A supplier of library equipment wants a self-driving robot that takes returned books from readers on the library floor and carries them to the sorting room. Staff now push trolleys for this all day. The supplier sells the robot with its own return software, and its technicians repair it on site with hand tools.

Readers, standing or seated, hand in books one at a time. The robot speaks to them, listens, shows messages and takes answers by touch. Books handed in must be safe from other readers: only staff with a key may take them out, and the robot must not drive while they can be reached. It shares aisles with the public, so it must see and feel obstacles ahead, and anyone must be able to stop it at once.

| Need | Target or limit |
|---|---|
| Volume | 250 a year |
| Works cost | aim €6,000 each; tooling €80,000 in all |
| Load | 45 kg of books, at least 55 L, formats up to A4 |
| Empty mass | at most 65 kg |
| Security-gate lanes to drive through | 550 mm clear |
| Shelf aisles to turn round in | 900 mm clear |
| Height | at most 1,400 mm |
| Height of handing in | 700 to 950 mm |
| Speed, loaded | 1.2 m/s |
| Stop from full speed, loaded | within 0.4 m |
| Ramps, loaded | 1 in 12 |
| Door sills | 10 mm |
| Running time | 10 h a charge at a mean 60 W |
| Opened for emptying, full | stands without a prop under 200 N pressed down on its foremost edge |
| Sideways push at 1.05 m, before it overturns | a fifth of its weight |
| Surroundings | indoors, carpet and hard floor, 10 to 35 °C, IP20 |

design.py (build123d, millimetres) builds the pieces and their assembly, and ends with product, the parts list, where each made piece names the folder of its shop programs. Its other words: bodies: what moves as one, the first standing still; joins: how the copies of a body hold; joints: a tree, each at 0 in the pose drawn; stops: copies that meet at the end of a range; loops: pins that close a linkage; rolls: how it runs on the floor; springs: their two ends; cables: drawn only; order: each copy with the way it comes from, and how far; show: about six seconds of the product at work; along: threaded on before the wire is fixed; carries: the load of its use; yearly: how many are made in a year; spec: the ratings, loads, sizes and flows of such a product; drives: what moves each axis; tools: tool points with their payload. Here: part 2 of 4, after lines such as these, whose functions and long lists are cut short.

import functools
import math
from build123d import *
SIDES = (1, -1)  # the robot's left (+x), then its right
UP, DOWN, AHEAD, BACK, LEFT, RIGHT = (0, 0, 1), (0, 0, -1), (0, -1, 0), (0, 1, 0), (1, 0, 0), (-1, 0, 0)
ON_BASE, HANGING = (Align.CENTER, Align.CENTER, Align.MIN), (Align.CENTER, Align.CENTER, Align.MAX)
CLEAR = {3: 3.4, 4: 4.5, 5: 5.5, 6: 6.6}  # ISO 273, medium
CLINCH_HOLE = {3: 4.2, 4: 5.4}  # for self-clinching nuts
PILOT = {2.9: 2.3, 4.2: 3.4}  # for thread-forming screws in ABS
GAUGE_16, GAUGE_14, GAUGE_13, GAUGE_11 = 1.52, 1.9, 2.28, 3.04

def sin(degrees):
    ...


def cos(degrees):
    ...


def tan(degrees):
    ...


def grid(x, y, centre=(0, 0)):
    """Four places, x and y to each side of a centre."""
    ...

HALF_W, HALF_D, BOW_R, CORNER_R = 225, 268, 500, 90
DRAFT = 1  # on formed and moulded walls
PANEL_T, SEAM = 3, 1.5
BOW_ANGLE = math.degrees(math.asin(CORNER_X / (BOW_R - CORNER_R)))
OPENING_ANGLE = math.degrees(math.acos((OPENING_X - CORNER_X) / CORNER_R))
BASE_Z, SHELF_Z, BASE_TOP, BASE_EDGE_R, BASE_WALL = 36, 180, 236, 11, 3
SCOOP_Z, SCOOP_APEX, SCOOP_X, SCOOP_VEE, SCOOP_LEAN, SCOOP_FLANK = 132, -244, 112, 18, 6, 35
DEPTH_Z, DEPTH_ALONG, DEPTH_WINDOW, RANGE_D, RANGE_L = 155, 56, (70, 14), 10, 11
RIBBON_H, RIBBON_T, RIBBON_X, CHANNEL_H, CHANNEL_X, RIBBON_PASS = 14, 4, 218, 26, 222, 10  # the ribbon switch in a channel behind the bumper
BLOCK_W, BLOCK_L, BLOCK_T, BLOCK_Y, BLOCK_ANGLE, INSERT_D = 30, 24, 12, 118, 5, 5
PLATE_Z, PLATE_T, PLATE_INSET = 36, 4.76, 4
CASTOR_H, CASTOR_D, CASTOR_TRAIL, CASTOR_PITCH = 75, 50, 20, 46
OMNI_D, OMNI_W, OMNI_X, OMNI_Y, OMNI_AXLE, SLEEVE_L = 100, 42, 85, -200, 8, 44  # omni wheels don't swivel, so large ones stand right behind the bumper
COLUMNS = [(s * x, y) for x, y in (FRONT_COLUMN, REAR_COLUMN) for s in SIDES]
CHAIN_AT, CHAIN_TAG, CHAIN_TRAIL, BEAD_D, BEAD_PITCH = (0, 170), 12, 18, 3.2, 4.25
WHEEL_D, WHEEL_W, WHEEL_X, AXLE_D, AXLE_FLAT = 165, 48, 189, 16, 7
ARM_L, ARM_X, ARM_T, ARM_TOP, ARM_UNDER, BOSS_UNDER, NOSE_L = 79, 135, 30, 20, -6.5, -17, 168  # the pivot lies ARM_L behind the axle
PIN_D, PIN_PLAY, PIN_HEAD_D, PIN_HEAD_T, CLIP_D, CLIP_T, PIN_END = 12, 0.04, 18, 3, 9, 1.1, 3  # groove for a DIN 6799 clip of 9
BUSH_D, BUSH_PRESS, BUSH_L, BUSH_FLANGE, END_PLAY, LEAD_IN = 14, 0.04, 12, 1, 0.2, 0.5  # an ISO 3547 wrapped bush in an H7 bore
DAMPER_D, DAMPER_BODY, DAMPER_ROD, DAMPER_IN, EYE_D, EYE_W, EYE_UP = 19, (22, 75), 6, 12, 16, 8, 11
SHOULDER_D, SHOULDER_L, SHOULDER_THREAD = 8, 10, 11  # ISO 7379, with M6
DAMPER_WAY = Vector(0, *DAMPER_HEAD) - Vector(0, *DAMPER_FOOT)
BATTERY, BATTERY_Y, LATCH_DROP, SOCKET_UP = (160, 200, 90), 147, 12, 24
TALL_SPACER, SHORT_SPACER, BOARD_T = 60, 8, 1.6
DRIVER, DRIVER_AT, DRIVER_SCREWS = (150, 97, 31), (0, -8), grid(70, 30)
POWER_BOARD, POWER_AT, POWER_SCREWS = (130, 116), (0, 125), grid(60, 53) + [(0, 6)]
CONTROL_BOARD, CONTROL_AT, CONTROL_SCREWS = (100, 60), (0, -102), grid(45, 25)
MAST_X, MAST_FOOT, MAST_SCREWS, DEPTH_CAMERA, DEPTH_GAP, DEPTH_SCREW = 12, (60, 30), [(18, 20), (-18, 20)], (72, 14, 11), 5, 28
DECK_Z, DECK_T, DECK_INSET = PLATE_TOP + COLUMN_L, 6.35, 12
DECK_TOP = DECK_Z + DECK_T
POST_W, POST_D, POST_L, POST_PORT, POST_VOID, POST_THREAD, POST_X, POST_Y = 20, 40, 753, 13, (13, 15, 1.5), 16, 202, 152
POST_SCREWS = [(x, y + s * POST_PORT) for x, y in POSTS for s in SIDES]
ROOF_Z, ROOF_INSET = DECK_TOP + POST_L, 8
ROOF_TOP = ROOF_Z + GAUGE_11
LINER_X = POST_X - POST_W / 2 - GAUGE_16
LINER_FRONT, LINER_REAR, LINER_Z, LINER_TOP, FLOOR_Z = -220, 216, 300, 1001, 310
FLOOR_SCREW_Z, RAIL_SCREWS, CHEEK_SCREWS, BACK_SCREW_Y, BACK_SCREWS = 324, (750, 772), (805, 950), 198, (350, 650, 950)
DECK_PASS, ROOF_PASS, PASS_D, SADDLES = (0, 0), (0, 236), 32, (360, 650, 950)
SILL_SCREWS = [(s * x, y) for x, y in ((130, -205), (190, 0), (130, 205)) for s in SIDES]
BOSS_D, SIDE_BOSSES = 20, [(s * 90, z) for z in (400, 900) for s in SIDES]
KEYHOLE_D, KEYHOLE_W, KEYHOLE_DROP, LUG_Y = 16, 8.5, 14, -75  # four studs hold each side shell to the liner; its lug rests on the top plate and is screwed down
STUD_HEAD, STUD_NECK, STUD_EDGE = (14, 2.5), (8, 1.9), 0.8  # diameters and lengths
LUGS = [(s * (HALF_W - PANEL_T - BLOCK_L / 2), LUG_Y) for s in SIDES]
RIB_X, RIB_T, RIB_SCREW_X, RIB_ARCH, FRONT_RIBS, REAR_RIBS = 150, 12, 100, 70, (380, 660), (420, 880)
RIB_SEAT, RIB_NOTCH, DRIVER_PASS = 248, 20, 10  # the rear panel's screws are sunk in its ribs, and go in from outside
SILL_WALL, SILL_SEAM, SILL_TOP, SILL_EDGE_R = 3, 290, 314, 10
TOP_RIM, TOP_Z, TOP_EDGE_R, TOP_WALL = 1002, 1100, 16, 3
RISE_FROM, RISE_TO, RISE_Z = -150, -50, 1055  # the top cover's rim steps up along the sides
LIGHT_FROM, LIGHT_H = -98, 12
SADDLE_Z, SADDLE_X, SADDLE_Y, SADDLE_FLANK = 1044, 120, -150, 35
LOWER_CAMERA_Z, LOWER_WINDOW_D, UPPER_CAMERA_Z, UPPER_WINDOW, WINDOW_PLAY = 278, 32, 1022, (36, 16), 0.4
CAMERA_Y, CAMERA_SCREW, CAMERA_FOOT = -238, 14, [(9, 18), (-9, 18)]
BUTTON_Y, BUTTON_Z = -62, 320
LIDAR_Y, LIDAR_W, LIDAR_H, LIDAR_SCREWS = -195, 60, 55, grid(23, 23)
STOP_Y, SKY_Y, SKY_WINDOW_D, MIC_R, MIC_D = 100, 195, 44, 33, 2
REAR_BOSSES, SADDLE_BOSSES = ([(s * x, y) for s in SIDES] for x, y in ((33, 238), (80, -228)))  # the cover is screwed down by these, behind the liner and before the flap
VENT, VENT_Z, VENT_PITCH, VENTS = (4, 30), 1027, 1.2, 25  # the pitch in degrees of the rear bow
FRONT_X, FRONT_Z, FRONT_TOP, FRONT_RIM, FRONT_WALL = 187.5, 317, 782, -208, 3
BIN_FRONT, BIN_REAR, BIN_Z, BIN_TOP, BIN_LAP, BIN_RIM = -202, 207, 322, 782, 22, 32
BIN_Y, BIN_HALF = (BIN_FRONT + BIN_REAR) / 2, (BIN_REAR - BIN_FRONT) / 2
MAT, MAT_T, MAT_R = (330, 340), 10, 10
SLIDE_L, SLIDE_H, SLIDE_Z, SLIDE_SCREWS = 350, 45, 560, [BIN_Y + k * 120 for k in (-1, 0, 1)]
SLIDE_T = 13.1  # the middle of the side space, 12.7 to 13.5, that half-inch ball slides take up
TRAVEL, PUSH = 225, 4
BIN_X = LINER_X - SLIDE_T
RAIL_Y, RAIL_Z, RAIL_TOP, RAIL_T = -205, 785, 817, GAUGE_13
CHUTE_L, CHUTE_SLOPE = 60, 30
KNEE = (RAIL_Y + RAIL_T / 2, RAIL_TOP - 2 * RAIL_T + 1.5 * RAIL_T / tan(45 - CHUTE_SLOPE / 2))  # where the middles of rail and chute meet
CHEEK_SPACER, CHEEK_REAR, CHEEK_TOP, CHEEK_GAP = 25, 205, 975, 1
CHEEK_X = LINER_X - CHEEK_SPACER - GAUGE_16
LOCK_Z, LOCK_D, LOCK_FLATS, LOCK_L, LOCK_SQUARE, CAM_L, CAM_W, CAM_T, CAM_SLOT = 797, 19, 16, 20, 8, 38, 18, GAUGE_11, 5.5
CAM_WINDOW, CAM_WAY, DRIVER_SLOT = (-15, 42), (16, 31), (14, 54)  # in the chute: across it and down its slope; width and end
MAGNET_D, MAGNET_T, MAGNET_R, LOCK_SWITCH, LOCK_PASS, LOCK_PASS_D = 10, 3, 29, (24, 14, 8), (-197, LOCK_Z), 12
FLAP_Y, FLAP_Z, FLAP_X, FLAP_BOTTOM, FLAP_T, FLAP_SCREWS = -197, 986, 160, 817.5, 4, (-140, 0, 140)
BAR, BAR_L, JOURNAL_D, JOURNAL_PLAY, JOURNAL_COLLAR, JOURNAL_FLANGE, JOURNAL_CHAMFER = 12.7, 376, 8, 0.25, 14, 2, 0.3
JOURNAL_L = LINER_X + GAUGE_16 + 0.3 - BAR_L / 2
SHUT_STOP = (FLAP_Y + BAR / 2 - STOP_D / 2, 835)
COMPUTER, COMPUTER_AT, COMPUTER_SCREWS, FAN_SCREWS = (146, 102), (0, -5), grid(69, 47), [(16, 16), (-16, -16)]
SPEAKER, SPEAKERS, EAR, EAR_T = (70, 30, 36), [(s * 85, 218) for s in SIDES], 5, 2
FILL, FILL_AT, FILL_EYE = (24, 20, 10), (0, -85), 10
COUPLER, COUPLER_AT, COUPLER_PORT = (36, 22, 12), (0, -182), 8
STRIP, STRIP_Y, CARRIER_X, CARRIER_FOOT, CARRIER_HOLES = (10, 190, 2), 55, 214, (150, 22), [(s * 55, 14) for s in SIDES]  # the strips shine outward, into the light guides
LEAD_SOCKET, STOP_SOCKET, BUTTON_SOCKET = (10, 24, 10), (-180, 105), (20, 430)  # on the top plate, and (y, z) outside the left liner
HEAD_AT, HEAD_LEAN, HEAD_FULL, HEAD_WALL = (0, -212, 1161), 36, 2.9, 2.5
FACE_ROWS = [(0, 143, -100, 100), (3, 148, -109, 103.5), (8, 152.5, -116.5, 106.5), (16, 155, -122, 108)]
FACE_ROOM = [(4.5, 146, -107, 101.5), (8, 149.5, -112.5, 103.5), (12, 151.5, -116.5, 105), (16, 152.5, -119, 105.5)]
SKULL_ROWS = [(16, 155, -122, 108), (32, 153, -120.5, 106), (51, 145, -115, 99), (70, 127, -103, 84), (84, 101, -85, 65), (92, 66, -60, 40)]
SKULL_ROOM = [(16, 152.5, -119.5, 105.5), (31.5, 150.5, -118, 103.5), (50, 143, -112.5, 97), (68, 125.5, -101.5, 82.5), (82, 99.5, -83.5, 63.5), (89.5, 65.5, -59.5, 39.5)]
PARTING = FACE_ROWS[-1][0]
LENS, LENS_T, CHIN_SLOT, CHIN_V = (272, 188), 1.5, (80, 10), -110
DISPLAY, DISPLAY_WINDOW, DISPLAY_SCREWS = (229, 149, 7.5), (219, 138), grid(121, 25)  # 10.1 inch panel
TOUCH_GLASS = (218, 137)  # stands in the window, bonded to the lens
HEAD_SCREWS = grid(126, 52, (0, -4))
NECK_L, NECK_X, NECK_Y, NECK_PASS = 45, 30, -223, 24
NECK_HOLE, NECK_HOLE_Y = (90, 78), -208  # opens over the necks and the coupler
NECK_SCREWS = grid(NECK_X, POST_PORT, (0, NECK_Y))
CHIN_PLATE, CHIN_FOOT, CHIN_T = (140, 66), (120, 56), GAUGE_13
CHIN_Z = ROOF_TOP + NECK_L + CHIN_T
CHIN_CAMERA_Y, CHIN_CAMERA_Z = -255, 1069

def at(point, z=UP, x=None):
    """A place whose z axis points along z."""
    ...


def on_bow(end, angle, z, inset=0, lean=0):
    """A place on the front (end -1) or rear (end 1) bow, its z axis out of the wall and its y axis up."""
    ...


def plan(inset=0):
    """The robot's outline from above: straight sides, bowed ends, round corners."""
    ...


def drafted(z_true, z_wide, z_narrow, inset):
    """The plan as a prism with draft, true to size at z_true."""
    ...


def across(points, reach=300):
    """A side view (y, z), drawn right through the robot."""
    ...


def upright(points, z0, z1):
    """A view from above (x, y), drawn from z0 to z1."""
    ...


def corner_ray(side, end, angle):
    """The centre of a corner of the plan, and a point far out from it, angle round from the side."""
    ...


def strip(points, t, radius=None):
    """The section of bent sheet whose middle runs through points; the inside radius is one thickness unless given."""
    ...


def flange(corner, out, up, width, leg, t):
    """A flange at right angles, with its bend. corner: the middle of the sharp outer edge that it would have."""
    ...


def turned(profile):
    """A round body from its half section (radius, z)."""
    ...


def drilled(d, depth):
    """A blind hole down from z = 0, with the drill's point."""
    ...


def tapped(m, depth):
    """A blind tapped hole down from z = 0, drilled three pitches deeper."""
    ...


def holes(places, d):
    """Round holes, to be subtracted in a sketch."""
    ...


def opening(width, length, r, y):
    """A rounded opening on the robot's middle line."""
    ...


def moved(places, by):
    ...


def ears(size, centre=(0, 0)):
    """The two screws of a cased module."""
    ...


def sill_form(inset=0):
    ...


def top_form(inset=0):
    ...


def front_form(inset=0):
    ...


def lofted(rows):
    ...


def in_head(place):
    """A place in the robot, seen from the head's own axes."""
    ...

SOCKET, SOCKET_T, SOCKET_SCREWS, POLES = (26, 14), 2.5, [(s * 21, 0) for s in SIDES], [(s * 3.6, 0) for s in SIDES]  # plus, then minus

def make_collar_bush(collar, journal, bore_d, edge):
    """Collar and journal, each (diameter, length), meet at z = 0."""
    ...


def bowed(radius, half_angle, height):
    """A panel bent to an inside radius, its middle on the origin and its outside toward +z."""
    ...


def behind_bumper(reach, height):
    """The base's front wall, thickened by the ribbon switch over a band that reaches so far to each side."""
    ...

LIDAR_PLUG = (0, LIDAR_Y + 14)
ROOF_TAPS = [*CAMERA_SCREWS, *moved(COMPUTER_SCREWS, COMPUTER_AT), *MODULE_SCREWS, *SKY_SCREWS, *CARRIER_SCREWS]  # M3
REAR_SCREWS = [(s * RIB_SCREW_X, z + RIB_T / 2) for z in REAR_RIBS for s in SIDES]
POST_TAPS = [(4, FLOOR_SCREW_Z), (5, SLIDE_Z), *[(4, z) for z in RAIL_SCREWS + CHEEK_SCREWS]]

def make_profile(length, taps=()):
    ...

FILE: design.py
def make_neck():
    return make_profile(NECK_L)


def make_top_plate():
    with BuildPart() as plate:
        with BuildSketch():
            add(plan(ROOF_INSET))
            add(holes(POST_SCREWS + NECK_SCREWS, CLEAR[6]) + holes(REAR_BOSSES + SADDLE_BOSSES, 5) + holes([ROOF_PASS], PASS_D) + holes([FILL_AT], FILL_EYE), mode=Mode.SUBTRACT)
            add(holes(ROOF_TAPS, 3) + holes(LUGS, CLINCH_HOLE[4]), mode=Mode.SUBTRACT)
            with Locations((COMPUTER_AT[0], COMPUTER_AT[1])), GridLocations(12, 0, 9, 1):
                SlotOverall(60, 5, rotation=90, mode=Mode.SUBTRACT)  # cooling air comes up from the cabin
        extrude(amount=GAUGE_11)
    return plate.part


def make_light_carrier():
    """Stands on the top plate behind a light guide, and holds and cools its strip. Its foot points inward, toward +y."""
    t = GAUGE_16
    with BuildPart() as carrier:
        with BuildSketch(Plane.XZ):
            with Locations((0, 2 * t)):
                RectangleRounded(STRIP[1], RISE_Z - SEAM - ROOF_TOP - 2 * t, 1, align=(Align.CENTER, Align.MIN))
        extrude(amount=t, dir=BACK)
        add(flange((0, 0, 0), DOWN, BACK, *CARRIER_FOOT, t))
        with Locations(*CARRIER_HOLES):
            Hole(CLEAR[3] / 2)
    return carrier.part


def make_liner_side():
    """x is the robot's y, and y its height."""
    with BuildPart() as liner:
        with BuildSketch():
            with Locations(((LINER_FRONT + LINER_REAR - 4) / 2, (LINER_Z + LINER_TOP) / 2)):
                RectangleRounded(LINER_REAR - 4 - LINER_FRONT, LINER_TOP - LINER_Z, 3)
            add([hole for m, z in POST_TAPS for hole in holes([(s * POST_Y, z) for s in SIDES], CLEAR[m])], mode=Mode.SUBTRACT)
            add(holes([(BACK_SCREW_Y, z) for z in BACK_SCREWS], CLEAR[4]) + holes([LOCK_PASS], LOCK_PASS_D) + holes([(FLAP_Y, FLAP_Z)], JOURNAL_D), mode=Mode.SUBTRACT)
            add(holes(moved(SIDE_BOSSES, (0, KEYHOLE_DROP)), KEYHOLE_D), mode=Mode.SUBTRACT)
            with Locations(*moved(SIDE_BOSSES, (0, KEYHOLE_DROP / 2))):
                SlotCenterToCenter(KEYHOLE_DROP + 4, KEYHOLE_W, rotation=90, mode=Mode.SUBTRACT)  # with room for the shell to grow in the warm
        extrude(amount=GAUGE_16)
    return liner.part


def make_liner_back():
    t = GAUGE_16
    x, y = LINER_X + 1.5 * t, LINER_REAR + t / 2
    with BuildPart() as back:
        extrude(Plane.XY.offset(LINER_Z) * strip([(-x, BACK_SCREW_Y - 12), (-x, y), (x, y), (x, BACK_SCREW_Y - 12)], t), amount=LINER_TOP - LINER_Z, dir=UP)
        with Locations(*[at((0, BACK_SCREW_Y, z), (1, 0, 0)) for z in BACK_SCREWS]):
            Hole(CLINCH_HOLE[4] / 2)
        with Locations(*[at((along, y, z), BACK) for along, z in REAR_SCREWS]):
            Hole(CLINCH_HOLE[4] / 2, t)
    return back.part


def make_liner_floor():
    t = GAUGE_16
    with BuildPart() as floor:
        with BuildSketch():
            add(plan(8))
            with Locations((0, LINER_REAR - 1 - HALF_D)):
                Rectangle(2 * LINER_X - 4 * t, 2 * HALF_D, mode=Mode.INTERSECT)
        extrude(amount=t)
        add([flange((s * LINER_X, 0, 0), (s, 0, 0), UP, 2 * POST_Y + 30, 24, t) for s in SIDES])
        with Locations(*[at((0, s * POST_Y, FLOOR_SCREW_Z - FLOOR_Z), (1, 0, 0)) for s in SIDES]):
            Hole(CLEAR[4] / 2)
    return floor.part


CAMERA_ROWS = (UPPER_CAMERA_Z - ROOF_TOP, LOWER_CAMERA_Z - DECK_TOP)


def make_camera_bracket():
    t = GAUGE_16
    with BuildPart() as bracket:
        extrude(Plane.YZ * strip([(26, t / 2), (t / 2, t / 2), (t / 2, CAMERA_ROWS[1] + 5)], t), amount=CAMERA_SCREW + 5, both=True)
        with Locations(*CAMERA_FOOT):
            Hole(CLEAR[3] / 2)
        with Locations(*[at((s * CAMERA_SCREW, 0, z), AHEAD) for s in SIDES for z in CAMERA_ROWS]):
            Hole(CLEAR[3] / 2)
        with BuildSketch(at((0, 0, sum(CAMERA_ROWS) / 2 - 1), AHEAD)):
            RectangleRounded(14, 18, 3)  # for the camera's plug
        extrude(amount=-t, mode=Mode.SUBTRACT)
    return bracket.part


# ---------------------------------------------------------------- Cabin shells

LOWER_EYE = on_bow(-1, 0, LOWER_CAMERA_Z, (SILL_SEAM - LOWER_CAMERA_Z) * tan(DRAFT))
UPPER_EYE = on_bow(-1, 0, UPPER_CAMERA_Z, (UPPER_CAMERA_Z - TOP_RIM) * tan(DRAFT))
SILL_HOLES = [*[(place, 40) for place in COLUMNS], (DECK_PASS, PASS_D + 24)]
SILL_LIP_ANGLE = OPENING_ANGLE + 0.6
MIC_PORTS = [(MIC_R * cos(a), SKY_Y + MIC_R * sin(a)) for a in range(0, 360, 60)]


def lidar_opening():
    return opening(LIDAR_W + 4, LIDAR_W + 4, 7, LIDAR_Y)


def make_sill():
    left, right = (corner_ray(s, -1, SILL_LIP_ANGLE) for s in SIDES)
    with BuildPart() as sill:
        add(sill_form())
        add(sill_form(SILL_WALL), mode=Mode.SUBTRACT)
        split(bisect_by=Plane.XY.offset(SILL_TOP), keep=Keep.BOTTOM)
        add(upright([*left, (300, -300), (300, 300), (-300, 300), (-300, -300), *right[::-1]], SILL_SEAM, SILL_TOP + 1), mode=Mode.SUBTRACT)
        with BuildSketch(Plane.XY.offset(DECK_Z)):
            add([hole for place, d in SILL_HOLES for hole in holes([place], d)] + holes(SILL_SCREWS, 5))
            add(lidar_opening())
        extrude(amount=5, both=True, mode=Mode.SUBTRACT)
        with Locations(LOWER_EYE):
            Hole(LOWER_WINDOW_D / 2, 6)
    return sill.part


def rim_z(y):
    """The height of the top cover's rim."""
    return TOP_RIM + (RISE_Z - TOP_RIM) * min(max((y - RISE_FROM) / (RISE_TO - RISE_FROM), 0), 1)


def rim_line(drop=0, start=-300):
    return [(y, rim_z(y) - drop) for y in (start, RISE_FROM, RISE_TO, 300) if y >= start]


def side_band(side, z0, z1):
    """The side wall, from the opening round to the rear panel."""
    front, rear = corner_ray(side, -1, OPENING_ANGLE), corner_ray(side, 1, 90 - BOW_ANGLE)
    with BuildPart(mode=Mode.PRIVATE) as band:
        extrude(Plane.XY.offset(z0) * (plan() - plan(PANEL_T)), amount=z1 - z0, dir=UP)
        add(upright([*front, (side * 400, -300), (side * 400, 300), *rear[::-1]], z0, z1), mode=Mode.INTERSECT)
    return band.part


def make_side_shell(side):
    with BuildPart() as shell:
        add(side_band(side, SILL_SEAM + SEAM, RISE_Z))
        add(across([*rim_line(SEAM), (300, TOP_Z), (-300, TOP_Z)]), mode=Mode.SUBTRACT)
        add(across([*rim_line(SEAM + LIGHT_H, LIGHT_FROM), (300, TOP_Z), (LIGHT_FROM, TOP_Z)]), mode=Mode.SUBTRACT)
        if side > 0:
            with Locations(at((HALF_W, BUTTON_Y, BUTTON_Z), (1, 0, 0))):
                Hole(9.7, 6)  # for a 19 mm push button
    return shell.part


def make_left_shell():
    return make_side_shell(1)


def make_right_shell():
    return make_side_shell(-1)


def make_light_guide(side):
    with BuildPart() as guide:
        add(side_band(side, TOP_RIM, RISE_Z))
        add(across([*rim_line(SEAM + LIGHT_H, LIGHT_FROM + 0.3), *rim_line(SEAM, LIGHT_FROM + 0.3)[::-1]]), mode=Mode.INTERSECT)
    return guide.part


def make_left_light_guide():
    return make_light_guide(1)


def make_right_light_guide():
    return make_light_guide(-1)


REAR_MIDDLE, REAR_HALF = (SILL_SEAM + RISE_Z) / 2, BOW_ANGLE - math.degrees(SEAM / BOW_R)


def make_rear_panel():
    r = BOW_R - PANEL_T
    on_panel = lambda angle, z: Pos(0, 0, -r) * Rot(0, angle, 0) * Pos(0, z - REAR_MIDDLE, r)
    with BuildPart() as panel:
        add(bowed(r, REAR_HALF, RISE_Z - SILL_SEAM - 2 * SEAM))
        with BuildSketch(*[on_panel((k - (VENTS - 1) / 2) * VENT_PITCH, VENT_Z) for k in range(VENTS)]):
            SlotOverall(VENT[1], VENT[0], rotation=90)  # for the computer's air and the speakers
        with BuildSketch(*[on_panel(math.degrees(math.asin(x / (r + PANEL_T / 2))), z) for x, z in REAR_SCREWS]):
            Circle(DRIVER_PASS / 2)
        extrude(amount=2 * PANEL_T, both=True, mode=Mode.SUBTRACT)
    return panel.part


TOP_HOLES = [((0, STOP_Y), 22.4), ((0, SKY_Y), SKY_WINDOW_D)]  # IEC 60947-5-1 hole for the stop button, and the sky window


def neck_opening():
    return opening(*NECK_HOLE, 7, NECK_HOLE_Y)


def make_top_cover():
    with BuildPart() as cover:
        add(top_form())
        add(top_form(TOP_WALL), mode=Mode.SUBTRACT)
        add(across([(-300, TOP_RIM - 10), (300, TOP_RIM - 10), *rim_line()[::-1]]), mode=Mode.SUBTRACT)
        with BuildSketch(Plane.XY.offset(TOP_Z)):
            add([hole for place, d in TOP_HOLES for hole in holes([place], d)] + holes(MIC_PORTS, MIC_D))
        with BuildSketch(Plane.XY.offset(SADDLE_Z)):
            add(neck_opening())
        extrude(amount=5, both=True, mode=Mode.SUBTRACT)
        with BuildSketch(UPPER_EYE):
            SlotOverall(*UPPER_WINDOW)
        extrude(amount=6, both=True, mode=Mode.SUBTRACT)
    return cover.part


SIDE_BOSS_L, BOSS_PILOT, INSERT_DEEP = HALF_W - PANEL_T - LINER_X - GAUGE_16, 18, 10
TOP_BOSS_L, SADDLE_BOSS_L = (z - TOP_WALL - ROOF_TOP for z in (TOP_Z, SADDLE_Z))


def make_boss(length):
    """Glued inside the top cover. It stands on the top plate; where it is screwed down, its foot takes a heat-set insert."""
    with BuildPart() as boss:
        Cylinder(BOSS_D / 2, length, align=ON_BASE)
        add(at((0, 0, 0), DOWN) * drilled(INSERT_D, INSERT_DEEP), mode=Mode.SUBTRACT)
    return boss.part


def make_saddle_boss():
    return make_boss(SADDLE_BOSS_L)


def make_top_boss():
    return make_boss(TOP_BOSS_L)


def make_side_boss():
    """Glued inside a side shell. Its foot bears on the liner, and carries a stud."""
    with BuildPart() as boss:
        Cylinder(BOSS_D / 2, SIDE_BOSS_L, align=ON_BASE)
        add(at((0, 0, 0), DOWN) * drilled(PILOT[4.2], BOSS_PILOT), mode=Mode.SUBTRACT)
    return boss.part


def make_shell_stud():
    """Its neck slides down a keyhole in the liner, and its head holds behind."""
    with BuildPart() as stud:
        Cylinder(STUD_HEAD[0] / 2, STUD_HEAD[1], align=HANGING)
        chamfer(stud.faces().sort_by(Axis.Z)[-1].edges(), STUD_EDGE)
        Cylinder(STUD_NECK[0] / 2, STUD_NECK[1], align=ON_BASE)
        Hole(CLEAR[4] / 2)
    return stud.part


def rib_outline(foot, wall, seat=None):
    """A bridge from the frame, at y = foot, to the inside of a bowed panel. Screws from outside bear at y = seat."""
    with BuildSketch(mode=Mode.PRIVATE) as rib:
        add(plan(wall))
        with Locations((0, foot)):
            Rectangle(2 * RIB_X, HALF_D, align=(Align.CENTER, Align.MIN), mode=Mode.INTERSECT)
            RectangleRounded(2 * RIB_ARCH, 2 * (HALF_D - 22 - foot), 10, mode=Mode.SUBTRACT)
        if seat:
            with Locations(*[(s * RIB_SCREW_X, seat) for s in SIDES]):
                RectangleRounded(RIB_NOTCH, 2 * RIB_NOTCH, 5, align=(Align.CENTER, Align.MIN), mode=Mode.SUBTRACT)
    return rib.sketch


FRONT_RIB, REAR_RIB = (-BIN_FRONT, FRONT_WALL), (LINER_REAR + GAUGE_16, PANEL_T, RIB_SEAT)


def rib_holes(foot):
    return [at((s * RIB_SCREW_X, foot, RIB_T / 2), AHEAD) for s in SIDES]


def make_rib(sizes, hole):
    with BuildPart() as rib:
        extrude(rib_outline(*sizes), amount=RIB_T, dir=UP)
        add([place * hole for place in rib_holes(sizes[0])], mode=Mode.SUBTRACT)
    return rib.part


def make_front_rib():
    return make_rib(FRONT_RIB, drilled(PILOT[4.2], BOSS_PILOT))


def make_rear_rib():
    return make_rib(REAR_RIB, drilled(CLEAR[4], RIB_SEAT - LINER_REAR))


# ---------------------------------------------------------------- Drawer, lock and flap

BIN_SIDE_H = BIN_TOP - BIN_Z - 5


def make_drawer_front():
    with BuildPart() as front:
        add(front_form())
        add(front_form(FRONT_WALL), mode=Mode.SUBTRACT)
        split(bisect_by=Plane.XZ.offset(-FRONT_RIM))
    return front.part


def make_bin_side():
    """Flat in x (along the bin) and y (up), with three flanges and a rim toward +z. It serves for either hand."""
    t = GAUGE_16
    half = BIN_HALF - t
    with BuildPart() as side:
        with BuildSketch():
            with Locations((0, 2 * t)):
                Rectangle(2 * half - 4 * t, BIN_SIDE_H - 4 * t, align=(Align.CENTER, Align.MIN))
            add(holes([(y - BIN_Y, SLIDE_Z - BIN_Z) for y in SLIDE_SCREWS], CLEAR[4]), mode=Mode.SUBTRACT)
        extrude(amount=t)
        add([flange((s * half, BIN_SIDE_H / 2, 0), (s, 0, 0), UP, BIN_SIDE_H - 16, BIN_LAP, t) for s in SIDES])
        add(flange((0, 0, 0), AHEAD, UP, 2 * half - 16, BIN_LAP, t))
        add(flange((0, BIN_SIDE_H, 0), BACK, UP, 2 * half - 16, 10, t))
    return side.part


CAM_Y = RAIL_Y + LOCK_L


def make_bin_end():
    """Flat in x and y (up), with a flange for the floor and a rim toward +z. The lock's cam turns down through the slot in the front rim.
    It is as wide as the bin: the welding jig shuts on its edges, which keeps the space for the slides."""
    t, height = GAUGE_16, BIN_TOP - BIN_Z
    with BuildPart() as end:
        with BuildSketch():
            with Locations((0, height / 2)):
                Rectangle(2 * BIN_X, height - 4 * t)
            add(holes([(s * RIB_SCREW_X, z + RIB_T / 2 - BIN_Z) for s in SIDES for z in FRONT_RIBS], 5), mode=Mode.SUBTRACT)
        extrude(amount=t)
        add(flange((0, 0, 0), AHEAD, UP, 2 * (BIN_X - BIN_LAP - 1), BIN_LAP, t))
        add(flange((0, height, 0), BACK, UP, 2 * BIN_X, BIN_RIM, t))
        with BuildSketch(at((0, height, CAM_Y + CAM_T / 2 - BIN_FRONT), BACK)):
            SlotOverall(2 * CAM_L + 4, CAM_SLOT)
        extrude(amount=-t, mode=Mode.SUBTRACT)
    return end.part


def make_bin_floor():
    with BuildPart() as floor:
        with BuildSketch():
            RectangleRounded(2 * BIN_X - 8, 2 * BIN_HALF - 8, 4)
        extrude(amount=GAUGE_13)
    return floor.part


def make_bin_mat():
    with BuildPart() as mat:
        with BuildSketch():
            RectangleRounded(*MAT, MAT_R)
        extrude(amount=MAT_T)
    return mat.part


def make_cheek(side):
    """Narrows the book drop to less than the bin's mouth, and covers the slot over a slide. Its lower edge follows the chute."""
    t, foot, front = GAUGE_16, RAIL_TOP + CHEEK_GAP, RAIL_Y + 2 * GAUGE_16
    over_chute = lambda z: (KNEE[0] + (KNEE[1] + (RAIL_T / 2 + CHEEK_GAP) / cos(CHUTE_SLOPE) - z) / tan(CHUTE_SLOPE), z)
    with BuildPart() as cheek:
        with BuildSketch(Plane.YZ.offset(CHEEK_X)) as wall:
            Polygon((front, foot), over_chute(foot), over_chute(RAIL_Z), (CHEEK_REAR, RAIL_Z), (CHEEK_REAR, CHEEK_TOP), (front, CHEEK_TOP), align=None)
            fillet(wall.vertices().group_by(Axis.X)[-1], 6)
            add(holes([(s * POST_Y, z) for s in SIDES for z in CHEEK_SCREWS], CLEAR[4]) + holes([SHUT_STOP], CLINCH_HOLE[4]), mode=Mode.SUBTRACT)
        extrude(amount=t)
        add(flange((CHEEK_X, RAIL_Y, (foot + CHEEK_TOP) / 2), AHEAD, (1, 0, 0), CHEEK_TOP - foot, LINER_X - CHEEK_GAP - CHEEK_X, t))
        if side < 0:
            mirror(about=Plane.YZ, mode=Mode.REPLACE)
    return cheek.part


def make_left_cheek():
    return make_cheek(1)


def make_right_cheek():
    return make_cheek(-1)


CHUTE = Plane((0, *KNEE), x_dir=(1, 0, 0), z_dir=(0, sin(CHUTE_SLOPE), cos(CHUTE_SLOPE))).offset(RAIL_T / 2)  # its top face; y runs down the slope
TAB_FROM, TAB_TO, TAB_DEEP = 26, 92, 44


def make_lock_rail():
    """Carries the lock, and behind it slopes down as the chute of the book drop. A tab at each end of the chute reaches down to a post."""
    t = RAIL_T
    with BuildPart() as rail:
        extrude(Plane.YZ * strip([(KNEE[0], RAIL_Z), KNEE, (KNEE[0] + CHUTE_L * cos(CHUTE_SLOPE), KNEE[1] - CHUTE_L * sin(CHUTE_SLOPE))], t), amount=LINER_X - 2 * t, both=True)
        add([CHUTE * flange((s * LINER_X, (TAB_FROM + CHUTE_L) / 2, 0), (s, 0, 0), DOWN, CHUTE_L - TAB_FROM, 3 * t, t) for s in SIDES])
        with BuildSketch(*[CHUTE.location * Plane.YZ.offset(x).location for x in (-LINER_X, LINER_X - t)]) as tabs:
            Polygon((TAB_FROM, -3 * t), (TAB_FROM, -TAB_DEEP / 3), (CHUTE_L, -TAB_DEEP), (TAB_TO, -TAB_DEEP), (TAB_TO, -3 * t), align=None)
            fillet(tabs.vertices().filter_by(lambda v: v.X > TAB_FROM + 1), 6)
        extrude(amount=t)
        with Locations(*[at((0, -POST_Y, z), (1, 0, 0)) for z in RAIL_SCREWS]):
            Hole(CLEAR[4] / 2)
        with BuildSketch(at((0, RAIL_Y, LOCK_Z), AHEAD)):
            Circle(LOCK_D / 2 + 0.2)  # double-D hole of a 19 mm cam lock
            Rectangle(2 * LOCK_D, LOCK_FLATS + 0.4, mode=Mode.INTERSECT)
        extrude(amount=-t, mode=Mode.SUBTRACT)
        with BuildSketch(CHUTE):
            with Locations((CAM_WINDOW[0], CAM_WAY[0])):
                RectangleRounded(CAM_WINDOW[1] - CAM_WINDOW[0], CAM_WAY[1] - CAM_WAY[0], 2, align=Align.MIN)  # the cam's finger rises through this
            with Locations((0, (CAM_WAY[0] + DRIVER_SLOT[1]) / 2 + 1)):
                SlotOverall(DRIVER_SLOT[1] - CAM_WAY[0] - 2, DRIVER_SLOT[0], rotation=90)  # the straight way to the cam's screw
        extrude(amount=-t, mode=Mode.SUBTRACT)
    return rail.part


def make_lock_cam():
    """Its blade (+x) turns down into the bin's rim. Until then its finger (+y) stands behind the flap, so no book is posted behind a drawn bin.
    When it is locked, the magnet in the finger faces the lock switch."""
    with BuildPart() as cam:
        with BuildSketch():
            with PolarLocations((CAM_L - CAM_W / 2) / 2, 2, angular_range=180):
                SlotOverall(CAM_L + CAM_W / 2, CAM_W)
            Rectangle(LOCK_SQUARE + 0.2, LOCK_SQUARE + 0.2, mode=Mode.SUBTRACT)
            add(holes([(0, MAGNET_R)], MAGNET_D + 0.2), mode=Mode.SUBTRACT)
        extrude(amount=CAM_T)
    return cam.part


def make_flap():
    """x across, y up from the hinge."""
    with BuildPart() as flap:
        with BuildSketch():
            with Locations((0, BAR / 2)):
                RectangleRounded(2 * FLAP_X, FLAP_Z + BAR / 2 - FLAP_BOTTOM, 3, align=(Align.CENTER, Align.MAX))
            add(holes([(x, 0) for x in FLAP_SCREWS], CLEAR[4]), mode=Mode.SUBTRACT)
        extrude(amount=FLAP_T)
    return flap.part


BAR_TAPS = [(at((s * BAR_L / 2, 0, 0), (s, 0, 0)), 12) for s in SIDES] + [(at((x, BAR / 2, 0), BACK), 7) for x in FLAP_SCREWS]  # M4, with their depths


def make_flap_bar():
    with BuildPart() as bar:
        Box(BAR_L, BAR, BAR)
        add([place * tapped(4, depth) for place, depth in BAR_TAPS], mode=Mode.SUBTRACT)
    return bar.part


def make_flap_bush():
    return make_collar_bush((JOURNAL_COLLAR, JOURNAL_FLANGE), (JOURNAL_D - JOURNAL_PLAY, JOURNAL_L), CLEAR[4], JOURNAL_CHAMFER)


# ---------------------------------------------------------------- Head

DISPLAY_BACK, BOSS_TOP, SOCKET_DEEP, SEAT = FACE_ROOM[0][0] + DISPLAY[2], PARTING + 1, 1.5, PARTING + 3.5

def face_bosses():
    """The bosses inside the face shell, with their blind holes."""
    with BuildPart(mode=Mode.PRIVATE) as bosses:
        for places, d, top, hole, seat in ((DISPLAY_SCREWS, 6.5, DISPLAY_BACK, PILOT[2.9], 7.6), (HEAD_SCREWS, 8, BOSS_TOP, 4, 6.5)):
            with Locations(*[(x, y, -3.5) for x, y in places]):
                add(turned([(0, 0), (0, -0.5), (hole / 2 - 0.2, -0.5), (hole / 2, 3.5 - top + seat), (hole / 2, 3.5 - top), (d / 2, 3.5 - top), (d / 2 + (top - 3.5) * tan(DRAFT), 0)]))
    return bosses.part


def face_openings():
    """The recess for the lens, the display's window and the chin camera's slot."""
    with BuildPart(mode=Mode.PRIVATE) as openings:
        extrude(Plane.XY.offset(-LENS_T) * lens_outline(0.3), amount=LENS_T + 2, dir=UP)
        with BuildSketch(Plane.XY.offset(-FACE_ROOM[0][0] - 1)):
            RectangleRounded(*DISPLAY_WINDOW, 8)
        extrude(amount=5, taper=-DRAFT)
        with BuildSketch(Plane.XY.offset(-11)):
            with Locations((0, CHIN_V)):
                SlotOverall(*CHIN_SLOT)
        extrude(amount=13, taper=-DRAFT)
    return openings.part


def make_face_shell():
    with BuildPart() as shell:
        add(lofted(FACE_ROWS))
        add(lofted(FACE_ROOM), mode=Mode.SUBTRACT)
        add(face_bosses())
        add(face_openings(), mode=Mode.SUBTRACT)
    return shell.part


def skull_form(rows, inset):
    """The rear of the head, with the flat that sits on the chin plate."""
    with BuildPart(mode=Mode.PRIVATE) as form:
        add(lofted(rows))
        split(bisect_by=Plane(in_head(Pos(0, 0, CHIN_Z + inset))))
    return form.part


def skull_tubes():
    """Tubes from the rear wall to the face shell's bosses, each with a socket that locates its boss."""
    tube = turned([(0, -PARTING - SOCKET_DEEP + 0.5), (4.2, -PARTING - SOCKET_DEEP + 0.5), (4.2, -PARTING), (5.7, -PARTING), (5.7 + 70 * tan(DRAFT), -PARTING - 70), (0, -PARTING - 70)])
    return [Pos(x, y) * tube for x, y in HEAD_SCREWS]


def skull_wells():
    """The screws' wells, from behind."""
    well = turned([(0, -BOSS_TOP), (CLEAR[3] / 2, -BOSS_TOP), (CLEAR[3] / 2, -SEAT), (3.8, -SEAT), (3.8 + 70 * tan(DRAFT), -SEAT - 70), (0, -SEAT - 70)])
    return [Pos(x, y) * well for x, y in HEAD_SCREWS]


CHIN_HOLES = [*[(place, CLEAR[6]) for place in NECK_SCREWS], ((0, NECK_Y), NECK_PASS)]


def make_skull_shell():
    with BuildPart() as shell:
        add(skull_form(SKULL_ROWS, 0))
        add(skull_form(SKULL_ROOM, HEAD_WALL).cut(*skull_tubes()), mode=Mode.SUBTRACT)
        add(skull_wells(), mode=Mode.SUBTRACT)
        for (x, y), d in CHIN_HOLES:
            with Locations(in_head(Pos(x, y, CHIN_Z))):
                Hole(d / 2, 2 * HEAD_WALL)
    return shell.part


def lens_outline(play=0):
    """Four long arcs and four corner arcs."""
    with BuildSketch(mode=Mode.PRIVATE) as lens:
        Rectangle(2 * LENS[0], 2 * LENS[0])
        for x, y, r in [(s * (190 - LENS[0] / 2), 0, 190) for s in SIDES] + [(0, s * (470 - LENS[1] / 2), 470) for s in SIDES]:
            with Locations((x, y)):
                Circle(r + play, mode=Mode.INTERSECT)
        fillet(lens.vertices().filter_by(lambda v: abs(v.Y) > 1), 72 + play)
    return lens.sketch


def make_face_lens():
    with BuildPart() as lens:
        extrude(lens_outline(), amount=LENS_T, dir=DOWN)
    return lens.part


def chin_holes():
    return [hole for (x, y), d in CHIN_HOLES for hole in holes([(x, y - NECK_Y)], d)]


def make_chin_plate():
    """Lies on the necks. The shell is clamped between it and the chin bracket."""
    with BuildPart() as plate:
        with BuildSketch():
            RectangleRounded(*CHIN_PLATE, 20)
            add(chin_holes(), mode=Mode.SUBTRACT)
        extrude(amount=CHIN_T)
    return plate.part


def make_chin_bracket():
    """Spreads the neck screws' load over the shell, and carries the chin camera."""
    front, up = CHIN_CAMERA_Y - NECK_Y, CHIN_CAMERA_Z - CHIN_Z - HEAD_WALL
    with BuildPart() as bracket:
        with BuildSketch():
            with Locations((0, front + 2 * CHIN_T + CHIN_FOOT[1] / 2)):
                RectangleRounded(*CHIN_FOOT, 12)
            add(chin_holes(), mode=Mode.SUBTRACT)
        extrude(amount=CHIN_T)
        add(flange((0, front, 0), AHEAD, UP, DEPTH_CAMERA[0] + 12, up + 6, CHIN_T))
        with Locations(*[at((s * DEPTH_SCREW, front, up), AHEAD) for s in SIDES]):
            Hole(CLEAR[3] / 2, 2 * CHIN_T)
    return bracket.part


# ---------------------------------------------------------------- Circuit boards, bare


def make_board(size, screws):
    with BuildPart() as board:
        with BuildSketch():
            RectangleRounded(*size, 3)
            add(holes(screws, 3.2), mode=Mode.SUBTRACT)
        extrude(amount=BOARD_T)
    return board.part


def make_power_board():
    return make_board(POWER_BOARD, POWER_SCREWS)


def make_control_board():
    return make_board(CONTROL_BOARD, CONTROL_SCREWS)


# ---------------------------------------------------------------- Bought units


def make_ring(bore_d, d, z0, z1):
    with BuildPart() as ring:
        with BuildSketch(Plane.XY.offset(z0)):
            Circle(d / 2)
            Circle(bore_d / 2, mode=Mode.SUBTRACT)
        extrude(amount=z1 - z0)
    return ring.part


# The 6.5 inch hub motor. z runs outward from the middle of the tyre, and x points down
AXLE_END, AXLE_SHOULDER = ARM_X - ARM_T / 2 - 2 - WHEEL_X, ARM_X + ARM_T / 2 - WHEEL_X


def make_hub_axle():
    with BuildPart() as axle:
        add(turned([(3.5, AXLE_END), (AXLE_D / 2 - LEAD_IN, AXLE_END), (AXLE_D / 2, AXLE_END + LEAD_IN), (AXLE_D / 2, AXLE_SHOULDER), (11, AXLE_SHOULDER), (11, -22), (8.5, -22), (8.5, -12), (11, -12), (11, -2), (32, -2), (32, 2), (11, 2), (11, 10), (8.5, 10), (8.5, 20), (0, 20), (0, -6), (3.5, -6)]))
        with Locations((AXLE_FLAT, 0, AXLE_SHOULDER)):
            Box(5, AXLE_D, 40, align=(Align.MIN, Align.CENTER, Align.MAX), mode=Mode.SUBTRACT)
    return axle.part


def make_hub_stator():
    with BuildPart() as stator:
        with BuildSketch():
            Circle(57.5)
            Circle(32, mode=Mode.SUBTRACT)
            with PolarLocations(51, 27):
                Rectangle(16, 3, mode=Mode.SUBTRACT)
        extrude(amount=12, both=True)
    return stator.part


def make_hub_rotor():
    with BuildPart() as rotor:
        add(turned([(11.5, -24), (26, -24), (58, -21), (65, -21), (65, 21), (58, 21), (26, 24), (0, 24), (0, 21), (14, 21), (14, 20), (17.5, 20), (17.5, 10), (21, 10), (21, 20), (61, 17), (61, -17), (21, -20), (21, -12), (17.5, -12), (17.5, -22), (14, -22), (14, -22.5), (11.5, -22.5)]))
        with Locations((0, 0, 21)), PolarLocations(61.5, 6):
            Cylinder(2.6, 2, align=ON_BASE)  # the heads of the cover's screws
    return rotor.part


def make_tyre():
    r = WHEEL_D / 2
    with BuildPart() as tyre:
        Cylinder(r, WHEEL_W - 2)
        fillet(tyre.edges().filter_by(GeomType.CIRCLE), 9)
        Hole(65)
        add([make_ring(WHEEL_D - 4, WHEEL_D + 2, z - 1, z + 1) for z in (-6, 6)], mode=Mode.SUBTRACT)
        with Locations((0, 0, 17), (0, 0, -17)), PolarLocations(r, 30, 6):
            Box(4, 3, 14, mode=Mode.SUBTRACT)
    return tyre.part


# The castor, about its swivel at the floor; it trails toward +y
def make_castor_plate():
    with BuildPart() as plate:
        with BuildSketch(Plane.XY.offset(CASTOR_H)):
            RectangleRounded(60, 60, 6)
            add(holes(grid(CASTOR_PITCH / 2, CASTOR_PITCH / 2), CLEAR[6]), mode=Mode.SUBTRACT)
        extrude(amount=-3)
        add(turned([(0, 72), (0, 56), (8, 56), (8, 58.9), (5, 58.9), (5, 65.1), (20, 65.1), (20, 72)]))
    return plate.part


def make_castor_fork():
    axle = (CASTOR_TRAIL, CASTOR_D / 2)
    with BuildPart() as fork:
        with BuildSketch(Plane.YZ):
            Polygon((-16, 60), (axle[0] - 8, axle[1] - 6), (axle[0] + 8, axle[1] - 6), (axle[0] + 8, axle[1] + 8), (16, 60), align=None)
        extrude(amount=13.5, both=True)
        Box(22, 200, 118, mode=Mode.SUBTRACT)
        add(make_ring(10.1, 44, 59, 65))
        Hole(5.05)
        with Locations(at((0, *axle), (1, 0, 0))):
            Cylinder(4, 31)
    return fork.part


def make_castor_wheel():
    with BuildPart() as wheel:
        Cylinder(CASTOR_D / 2, 21.6)
        fillet(wheel.edges().filter_by(GeomType.CIRCLE), 4)
        Hole(4.04)
    return wheel.part


# The omni wheel: z along its axle. Its rollers are drawn fast to their pins, and its bearings are left undrawn
SLEEVE_D, ROLLER_R, ROLLER_L, ROLLER_PIN, ROLLER_ROW, ROLLERS = 12, 40, 30, 5, 11, 6
ROLLER_PLACES = [Rot(0, 0, 180 * k / ROLLERS) * at((ROLLER_R, 0, SIDES[k % 2] * ROLLER_ROW), BACK) for k in range(2 * ROLLERS)]


def barrel(play=0):
    """A roller's outside, which lies on the wheel's circle."""
    with BuildPart(mode=Mode.PRIVATE) as body:
        with BuildSketch(Plane.XZ):
            Rectangle(OMNI_D, ROLLER_L + play, align=(Align.MIN, Align.CENTER))
            with Locations((-ROLLER_R, 0)):
                Circle(OMNI_D / 2 + play, mode=Mode.INTERSECT)
        revolve(axis=Axis.Z)
    return body.part


def make_omni_roller():
    with BuildPart() as roller:
        add(barrel())
        Hole(ROLLER_PIN / 2)
    return roller.part


def make_omni_hub():
    with BuildPart() as hub:
        Cylinder(24, OMNI_W)
        with Locations(*[(0, 0, s * ROLLER_ROW) for s in SIDES]):
            Cylinder(OMNI_D / 2 - 4, 10)
        add([place * barrel(0.6) for place in ROLLER_PLACES], mode=Mode.SUBTRACT)
        with Locations(*ROLLER_PLACES):
            Cylinder(ROLLER_PIN / 2, ROLLER_L + 2)
        Hole(SLEEVE_D / 2 + 0.02)
    return hub.part


def make_omni_sleeve():
    half = [(OMNI_AXLE / 2 + 0.03, SLEEVE_L / 2), (8, SLEEVE_L / 2), (8, OMNI_W / 2 + 0.1), (SLEEVE_D / 2, OMNI_W / 2 + 0.1)]
    return make_plain(*half, *[(r, -z) for r, z in half[::-1]])


# The damper: z from the eye on the arm to the eye on the column. Its piston and seals are left undrawn
def make_damper_half(eye_z, profile):
    with BuildPart() as half:
        add(turned(profile))
        with Locations(at((0, 0, eye_z), (1, 0, 0))):
            Cylinder(EYE_D / 2, EYE_W)
            Hole(SHOULDER_D / 2 + 0.025)
    return half.part


def make_damper_body():
    (foot, head), r = DAMPER_BODY, DAMPER_ROD / 2 + 0.03
    return make_damper_half(0, [(0, 0), (r, 0), (r, foot), (DAMPER_D / 2, foot), (DAMPER_D / 2, head), (r, head), (r, foot + 3), (0, foot + 3)])


def make_damper_rod():
    tip, eye, r = DAMPER_BODY[0] + 3 + DAMPER_IN, DAMPER_WAY.length, DAMPER_ROD / 2
    return make_damper_half(eye, [(0, tip), (r, tip), (r, eye), (0, eye)])


def make_shoulder_screw():
    """Its shoulder stands on z = 0."""
    with BuildPart() as screw:
        Cylinder(3, SHOULDER_THREAD, align=HANGING)
        Cylinder(SHOULDER_D / 2, SHOULDER_L, align=ON_BASE)
        with Locations((0, 0, SHOULDER_L)):
            Cylinder(6.5, 5.5, align=ON_BASE)
        with BuildSketch(screw.faces().sort_by(Axis.Z)[-1]):
            RegularPolygon(2, 6, major_radius=False)
        extrude(amount=-3.3, mode=Mode.SUBTRACT)
    return screw.part


def make_axle_nut():
    with BuildPart() as nut:
        with BuildSketch():
            RegularPolygon(6.5, 6, major_radius=False)
        extrude(amount=6.8)
        Cylinder(6.2, 9.2, align=ON_BASE)
        Hole(OMNI_AXLE / 2)
    return nut.part


def make_bush():
    with BuildPart() as bush:
        Cylinder(10, BUSH_FLANGE, align=ON_BASE)
        Cylinder((BUSH_D + BUSH_PRESS) / 2, BUSH_L, align=HANGING)
        Hole(PIN_D / 2 + 0.015)
    return bush.part


def make_buffer(d, height):
    with BuildPart() as buffer:
        Cylinder(d / 2, height, align=ON_BASE)
        Cylinder(2, 6, align=HANGING)
    return buffer.part


# The drawer slide: x from the liner toward the bin. Its balls, push catch, outer stop and release lever are left undrawn
def make_slide_rail():
    with BuildPart() as rail:
        Box(10.5, SLIDE_L, SLIDE_H, align=(Align.MIN, Align.CENTER, Align.CENTER))
        with Locations((1.5, -1.5, 0)):
            Box(7.5, SLIDE_L, SLIDE_H - 3, align=(Align.MIN, Align.CENTER, Align.CENTER), mode=Mode.SUBTRACT)
            Box(12, SLIDE_L, SLIDE_H - 11, align=(Align.MIN, Align.CENTER, Align.CENTER), mode=Mode.SUBTRACT)
        with Locations(*[at((0, s * POST_Y, 0), (1, 0, 0)) for s in SIDES]):
            Hole(CLEAR[5] / 2)
    return rail.part


def make_slide_runner():
    with BuildPart() as runner:
        with BuildSketch(Plane.XZ.offset(1.5 + PUSH - SLIDE_L / 2)):
            half = [(SLIDE_T - 1.5, 11.5), (5, 11.5), (5, SLIDE_H / 2 - 1.55), (8.95, SLIDE_H / 2 - 1.55), (8.95, 13), (SLIDE_T, 13)]
            Polygon(*half, *[(x, -z) for x, z in half[::-1]], align=None)
        extrude(amount=SLIDE_L - 1.5 - PUSH, dir=AHEAD)
        with Locations(*[at((SLIDE_T, y, 0), (1, 0, 0)) for y in SLIDE_SCREWS]):
            Cylinder(3.2, 4, align=HANGING)
            Hole(2, 5)
        with Locations(*[at((SLIDE_T, s * POST_Y, 0), (1, 0, 0)) for s in SIDES]):
            Hole(6, 2)
    return runner.part


# The cam lock: z out of the rail
PLUG_THREAD = 6


def make_lock_barrel():
    with BuildPart() as barrel:
        with BuildSketch():
            Circle(LOCK_D / 2)
            Rectangle(2 * LOCK_D, LOCK_FLATS, mode=Mode.INTERSECT)
        extrude(amount=2 - LOCK_L)
        Cone(11.5, 10, 2.5, align=ON_BASE)
        Hole(6.03)
        with Locations((0, 0, 2.5)):
            Hole(7.03, 2)
    return barrel.part


def make_lock_plug():
    with BuildPart() as plug:
        add(turned([(0, 2.5), (0, -LOCK_L), (7, -LOCK_L), (7, 1.9 - LOCK_L), (6, 1.9 - LOCK_L), (6, 0.6), (7, 0.6), (7, 2.5)]))
        with Locations((0, 0, -LOCK_L)):
            Box(LOCK_SQUARE, LOCK_SQUARE, CAM_T - 0.2, align=HANGING)
            Hole(2, PLUG_THREAD)
        Box(1.5, 8, 10, mode=Mode.SUBTRACT)  # keyway
    return plug.part


def make_panel_part(d, length, head):
    """A threaded barrel behind the panel at z = 0, with its head's outline (radius, z) in front."""
    with BuildPart() as part:
        add(turned([(0, -length), (d / 2, -length), (d / 2, 0), *head]))
    return part.part


def make_range_sensor():
    """Its nose goes through the wall from inside, as far as its flange."""
    r, wall = RANGE_D / 2, BASE_WALL + 0.6
    return make_plain((0, -RANGE_L), (r + 2, -RANGE_L), (r + 2, -wall), (r, -wall), (r, 0.5), (r - 0.5, 1), (0, 1))


def make_ribbon_switch():
    with BuildPart() as ribbon:
        add(behind_bumper(RIBBON_X, RIBBON_H))
        add(drafted(BASE_Z, BASE_Z - 5, SCOOP_Z, 0), mode=Mode.SUBTRACT)
    return ribbon.part


def make_panel_nut(d):
    with BuildPart() as nut:
        with BuildSketch():
            RegularPolygon((d + 3) / 2, 6, major_radius=False)
            Circle(d / 2, mode=Mode.SUBTRACT)
        extrude(amount=-3)
    return nut.part


def make_battery():
    """x across, y along, from the middle of its underside. The socket is in front; grip and latch tab are at the rear."""
    with BuildPart() as battery:
        Box(*BATTERY, align=ON_BASE)
        fillet(battery.edges().filter_by(Axis.Y), 4)
        Box(140, BATTERY[1] - 8, 6, mode=Mode.SUBTRACT)
        with Locations((0, -BATTERY[1] / 2, 0)):
            Box(140, 20, 6, mode=Mode.SUBTRACT)
        with Locations((0, -BATTERY[1] / 2, SOCKET_UP - GAUGE_14)):
            Box(SOCKET[0] + 0.4, 18, SOCKET[1] + 0.4, mode=Mode.SUBTRACT)
        with Locations(*[at((x, -BATTERY[1] / 2, SOCKET_UP - GAUGE_14), AHEAD) for x, _ in POLES]):
            Hole(2, 19)
        with Locations((0, BATTERY[1] / 2, 58)):
            Box(90, 36, 24, mode=Mode.SUBTRACT)
        with Locations((0, BATTERY[1] / 2 + 1.5, -4)):
            Box(24, 3, 30)
        with Locations(at((0, BATTERY[1] / 2, -LATCH_DROP), BACK)):
            Hole(CLEAR[4] / 2, 4)
    return battery.part


def make_battery_socket():
    with BuildPart() as socket:
        with BuildSketch():
            RectangleRounded(50, 18, 3)
            add(holes(SOCKET_SCREWS, CLEAR[3]), mode=Mode.SUBTRACT)
        extrude(amount=SOCKET_T)
        with BuildSketch():
            RectangleRounded(*SOCKET, 2)
        extrude(amount=12, both=True)
        with Locations(*POLES):
            Hole(2)
    return socket.part


def make_thumb_screw():
    with BuildPart() as screw:
        Cylinder(7, 7, align=ON_BASE)
        Cylinder(2, 8, align=HANGING)
    return screw.part


def make_motor_driver():
    with BuildPart() as driver:
        with BuildSketch():
            RectangleRounded(*DRIVER[:2], 3)
            add(holes(DRIVER_SCREWS, CLEAR[4]), mode=Mode.SUBTRACT)
        extrude(amount=3)
        Box(DRIVER[0] - 22, DRIVER[1], DRIVER[2] - 8, align=ON_BASE)
        with Locations((0, 0, DRIVER[2] - 8)):
            with GridLocations(7, 0, 9, 1):
                Box(2, 50, 8, align=ON_BASE)  # fins
            with Locations(*DRIVER_PLUGS.values()):
                Box(22, 12, 8, align=ON_BASE)
    return driver.part


DRIVER_PLUGS = {"left": (48, -38), "right": (-48, -38), "supply": (40, 20), "bus": (0, -38)}
COMPUTER_PLUGS = {
    **{name: (16 * (k - 3), 44) for k, name in enumerate(("right depth", "left depth", "lidar", "bus", "lower camera", "supply", "sky"))},
    **{name: (62, 28 - 16 * k) for k, name in enumerate(("amplifier", "microphones", "fan", "left light"))},
    **{"radio": (-62, 28), "right light": (-62, -20), "display": (-18, -44), "upper camera": (0, -44), "chin": (18, -44), "fill": (36, -44)},
}


def make_computer():
    with BuildPart() as computer:
        add(make_board(COMPUTER, COMPUTER_SCREWS))
        with Locations((0, 0, BOARD_T)):
            Box(76, 56, 14, align=ON_BASE)
            with Locations(*COMPUTER_PLUGS.values()):
                Box(13, 11, 8, align=ON_BASE)
            with Locations((0, 0, 4)), GridLocations(0, 6, 1, 5):
                Box(80, 3, 11, align=ON_BASE, mode=Mode.SUBTRACT)  # between the heat sink's fins
            with Locations(*[(x, y, 14) for x, y in FAN_SCREWS]):
                Hole(1.5, 9)
    return computer.part


def make_fan():
    with BuildPart() as fan:
        with BuildSketch():
            RectangleRounded(40, 40, 3)
            Circle(19, mode=Mode.SUBTRACT)
            Circle(9)
            with PolarLocations(14, 7):
                Rectangle(11, 4, rotation=20)
            add(holes(grid(16, 16), CLEAR[3]), mode=Mode.SUBTRACT)
        extrude(amount=10)
    return fan.part


def make_module(size):
    """A cased module with two ears, and a socket toward -y."""
    with BuildPart() as module:
        Box(*size, align=ON_BASE)
        fillet(module.edges().filter_by(Axis.Z), 3)
        with BuildSketch():
            SlotOverall(size[0] + 4 * EAR, 2 * EAR)
            add(holes(ears(size), CLEAR[3]), mode=Mode.SUBTRACT)
        extrude(amount=EAR_T)
        with Locations((0, -size[1] / 2, 8)):
            Box(14, 6, 6)
    return module.part


def make_coupler():
    """The head's two leads plug into its top, and the computer's into its back."""
    with BuildPart() as coupler:
        add(Rot(0, 0, 180) * make_module(COUPLER))
        with Locations((-COUPLER_PORT, 0, COUPLER[2])):
            Box(3.4, 9, 14, mode=Mode.SUBTRACT)  # USB-C
        with Locations((COUPLER_PORT, 0, COUPLER[2])):
            Box(5.2, 12.6, 18, mode=Mode.SUBTRACT)  # USB-A
    return coupler.part


def make_speaker():
    with BuildPart() as speaker:
        add(make_module(SPEAKER))
        with BuildSketch(at((0, SPEAKER[1] / 2, SPEAKER[2] / 2), BACK)):
            SlotOverall(60, 28)
        extrude(amount=-3, taper=45, mode=Mode.SUBTRACT)
    return speaker.part


def make_lidar():
    """Hangs from z = 0."""
    with BuildPart() as lidar:
        with BuildSketch():
            RectangleRounded(LIDAR_W, LIDAR_W, 7)
        extrude(amount=-26)
        add(turned([(0, -26), (0, -LIDAR_H), (23, -LIDAR_H), (26, 3 - LIDAR_H), (28, -26)]))
        with Locations(*LIDAR_SCREWS):
            Hole(1.5, 7)
        with Locations((0, LIDAR_PLUG[1] - LIDAR_Y)):
            Cylinder(5, 5, align=ON_BASE)
    return lidar.part


def make_depth_camera():
    """Its back on z = 0, looking along +z."""
    with BuildPart() as camera:
        with BuildSketch():
            RectangleRounded(*DEPTH_CAMERA[:2], 4)
        extrude(amount=DEPTH_CAMERA[2])
        with Locations(*[(x, 0, DEPTH_CAMERA[2]) for x in (-25, 0, 12, 25)]):
            Hole(3.5, 1)
        with GridLocations(2 * DEPTH_SCREW, 0, 2, 1):
            Hole(1.5, 6)
    return camera.part


def make_camera():
    with BuildPart() as camera:
        Box(2 * CAMERA_SCREW + 8, 20, 8, align=ON_BASE)
        Cylinder(7, 20, align=ON_BASE)
        Box(10, 4, 4, align=HANGING)
        with GridLocations(2 * CAMERA_SCREW, 0, 2, 1):
            Hole(1.5, 6)
    return camera.part


def make_sky_camera():
    with BuildPart() as camera:
        add(make_module((38, 38, 14)))
        Cylinder(9, 27, align=ON_BASE)
    return camera.part


def make_display():
    with BuildPart() as display:
        Box(*DISPLAY, align=ON_BASE)
        with BuildSketch():
            with GridLocations(0, 2 * DISPLAY_SCREWS[-1][1], 1, 2):
                SlotOverall(2 * DISPLAY_SCREWS[0][0] + 9, 9)
            add(holes(DISPLAY_SCREWS, 3.2), mode=Mode.SUBTRACT)
        extrude(amount=-1.5)
        Box(110, 70, 10, align=HANGING)  # its driver board
        with BuildSketch(Plane.XY.offset(DISPLAY[2])):
            RectangleRounded(*TOUCH_GLASS, 8)
        extrude(amount=FACE_ROOM[0][0] - LENS_T)
    return display.part


def make_block(*size):
    with BuildPart() as block:
        Box(*size, align=ON_BASE)
    return block.part


def make_lead_socket():
    """A keyed two-pole socket on its adhesive foot, with the plug latched in its -y end."""
    width, length, height = LEAD_SOCKET
    with BuildPart() as socket:
        Box(*LEAD_SOCKET, align=ON_BASE)
        Box(width + 6, length - 8, 1.5, align=ON_BASE)
        with Locations((0, -length / 4, height)):
            Box(4, 10, 2, align=ON_BASE)
    return socket.part


def make_magnet():
    return make_plain((0, 0), (MAGNET_D / 2, 0), (MAGNET_D / 2, MAGNET_T), (0, MAGNET_T))


def beads(length):
    """A straight run of bead chain, up from its last bead."""
    bead = ((0.6, 0), (BEAD_D / 2, 1), (BEAD_D / 2, BEAD_D - 1), (0.6, BEAD_D))
    return turned([(0, length), (0, 0), *[(r, BEAD_PITCH * k + z) for k in range(int(length / BEAD_PITCH)) for r, z in bead], (0.6, length)])


def make_chain():
    """A ring tag with a bead chain whose end trails on the floor."""
    with BuildPart() as chain:
        with BuildSketch():
            with Locations((0, CHAIN_TAG / 2)):
                SlotCenterToCenter(CHAIN_TAG, 9, rotation=90)
            Circle(2.15, mode=Mode.SUBTRACT)
        extrude(amount=-1)
        add(Pos(0, CHAIN_TAG, 0.5 - PLATE_Z) * beads(PLATE_Z - 1))
        add(at((0, CHAIN_TAG + CHAIN_TRAIL, BEAD_D / 2 - PLATE_Z), AHEAD) * beads(CHAIN_TRAIL))
    return chain.part


def make_grommet(hole, t, lip=3):
    r = hole / 2
    with BuildPart() as grommet:
        add(turned([(r - 2, -2), (r + lip, -2), (r + lip, 0), (r, 0), (r, t), (r + lip, t), (r + lip, t + 2), (r - 2, t + 2)]))
    return grommet.part


def make_saddle():
    """A wire saddle on its adhesive foot; the cables run along y."""
    with BuildPart() as saddle:
        with BuildSketch(Plane.XZ):
            RectangleRounded(31, 31, 3, align=(Align.CENTER, Align.MIN))
            with Locations((0, 15.5)):
                RectangleRounded(28, 28, 1.5, mode=Mode.SUBTRACT)
        extrude(amount=3, both=True)
        Box(31, 20, 1.5, align=ON_BASE)
    return saddle.part


def make_spacer(m, length, stud=None):
    """A hexagon spacer, its stud down."""
    with BuildPart() as spacer:
        with BuildSketch():
            RegularPolygon({3: 2.75, 4: 3.5, 6: 5}[m], 6, major_radius=False)
        extrude(amount=length)
        Cylinder(m / 2, stud or m + 1, align=HANGING)
        with Locations((0, 0, length)):
            Hole(m / 2, 2 * m)
    return spacer.part


def make_clip():
    with BuildPart() as clip:
        with BuildSketch():
            Circle(9.25)
            Circle(CLIP_D / 2, mode=Mode.SUBTRACT)
            Polygon((-3.8, 0), (3.8, 0), (3.8, 3), (5, 10), (-5, 10), (-3.8, 3), align=None, mode=Mode.SUBTRACT)
        extrude(amount=CLIP_T)
    return clip.part


def make_plain(*profile):
    with BuildPart() as part:
        add(turned(profile))
    return part.part
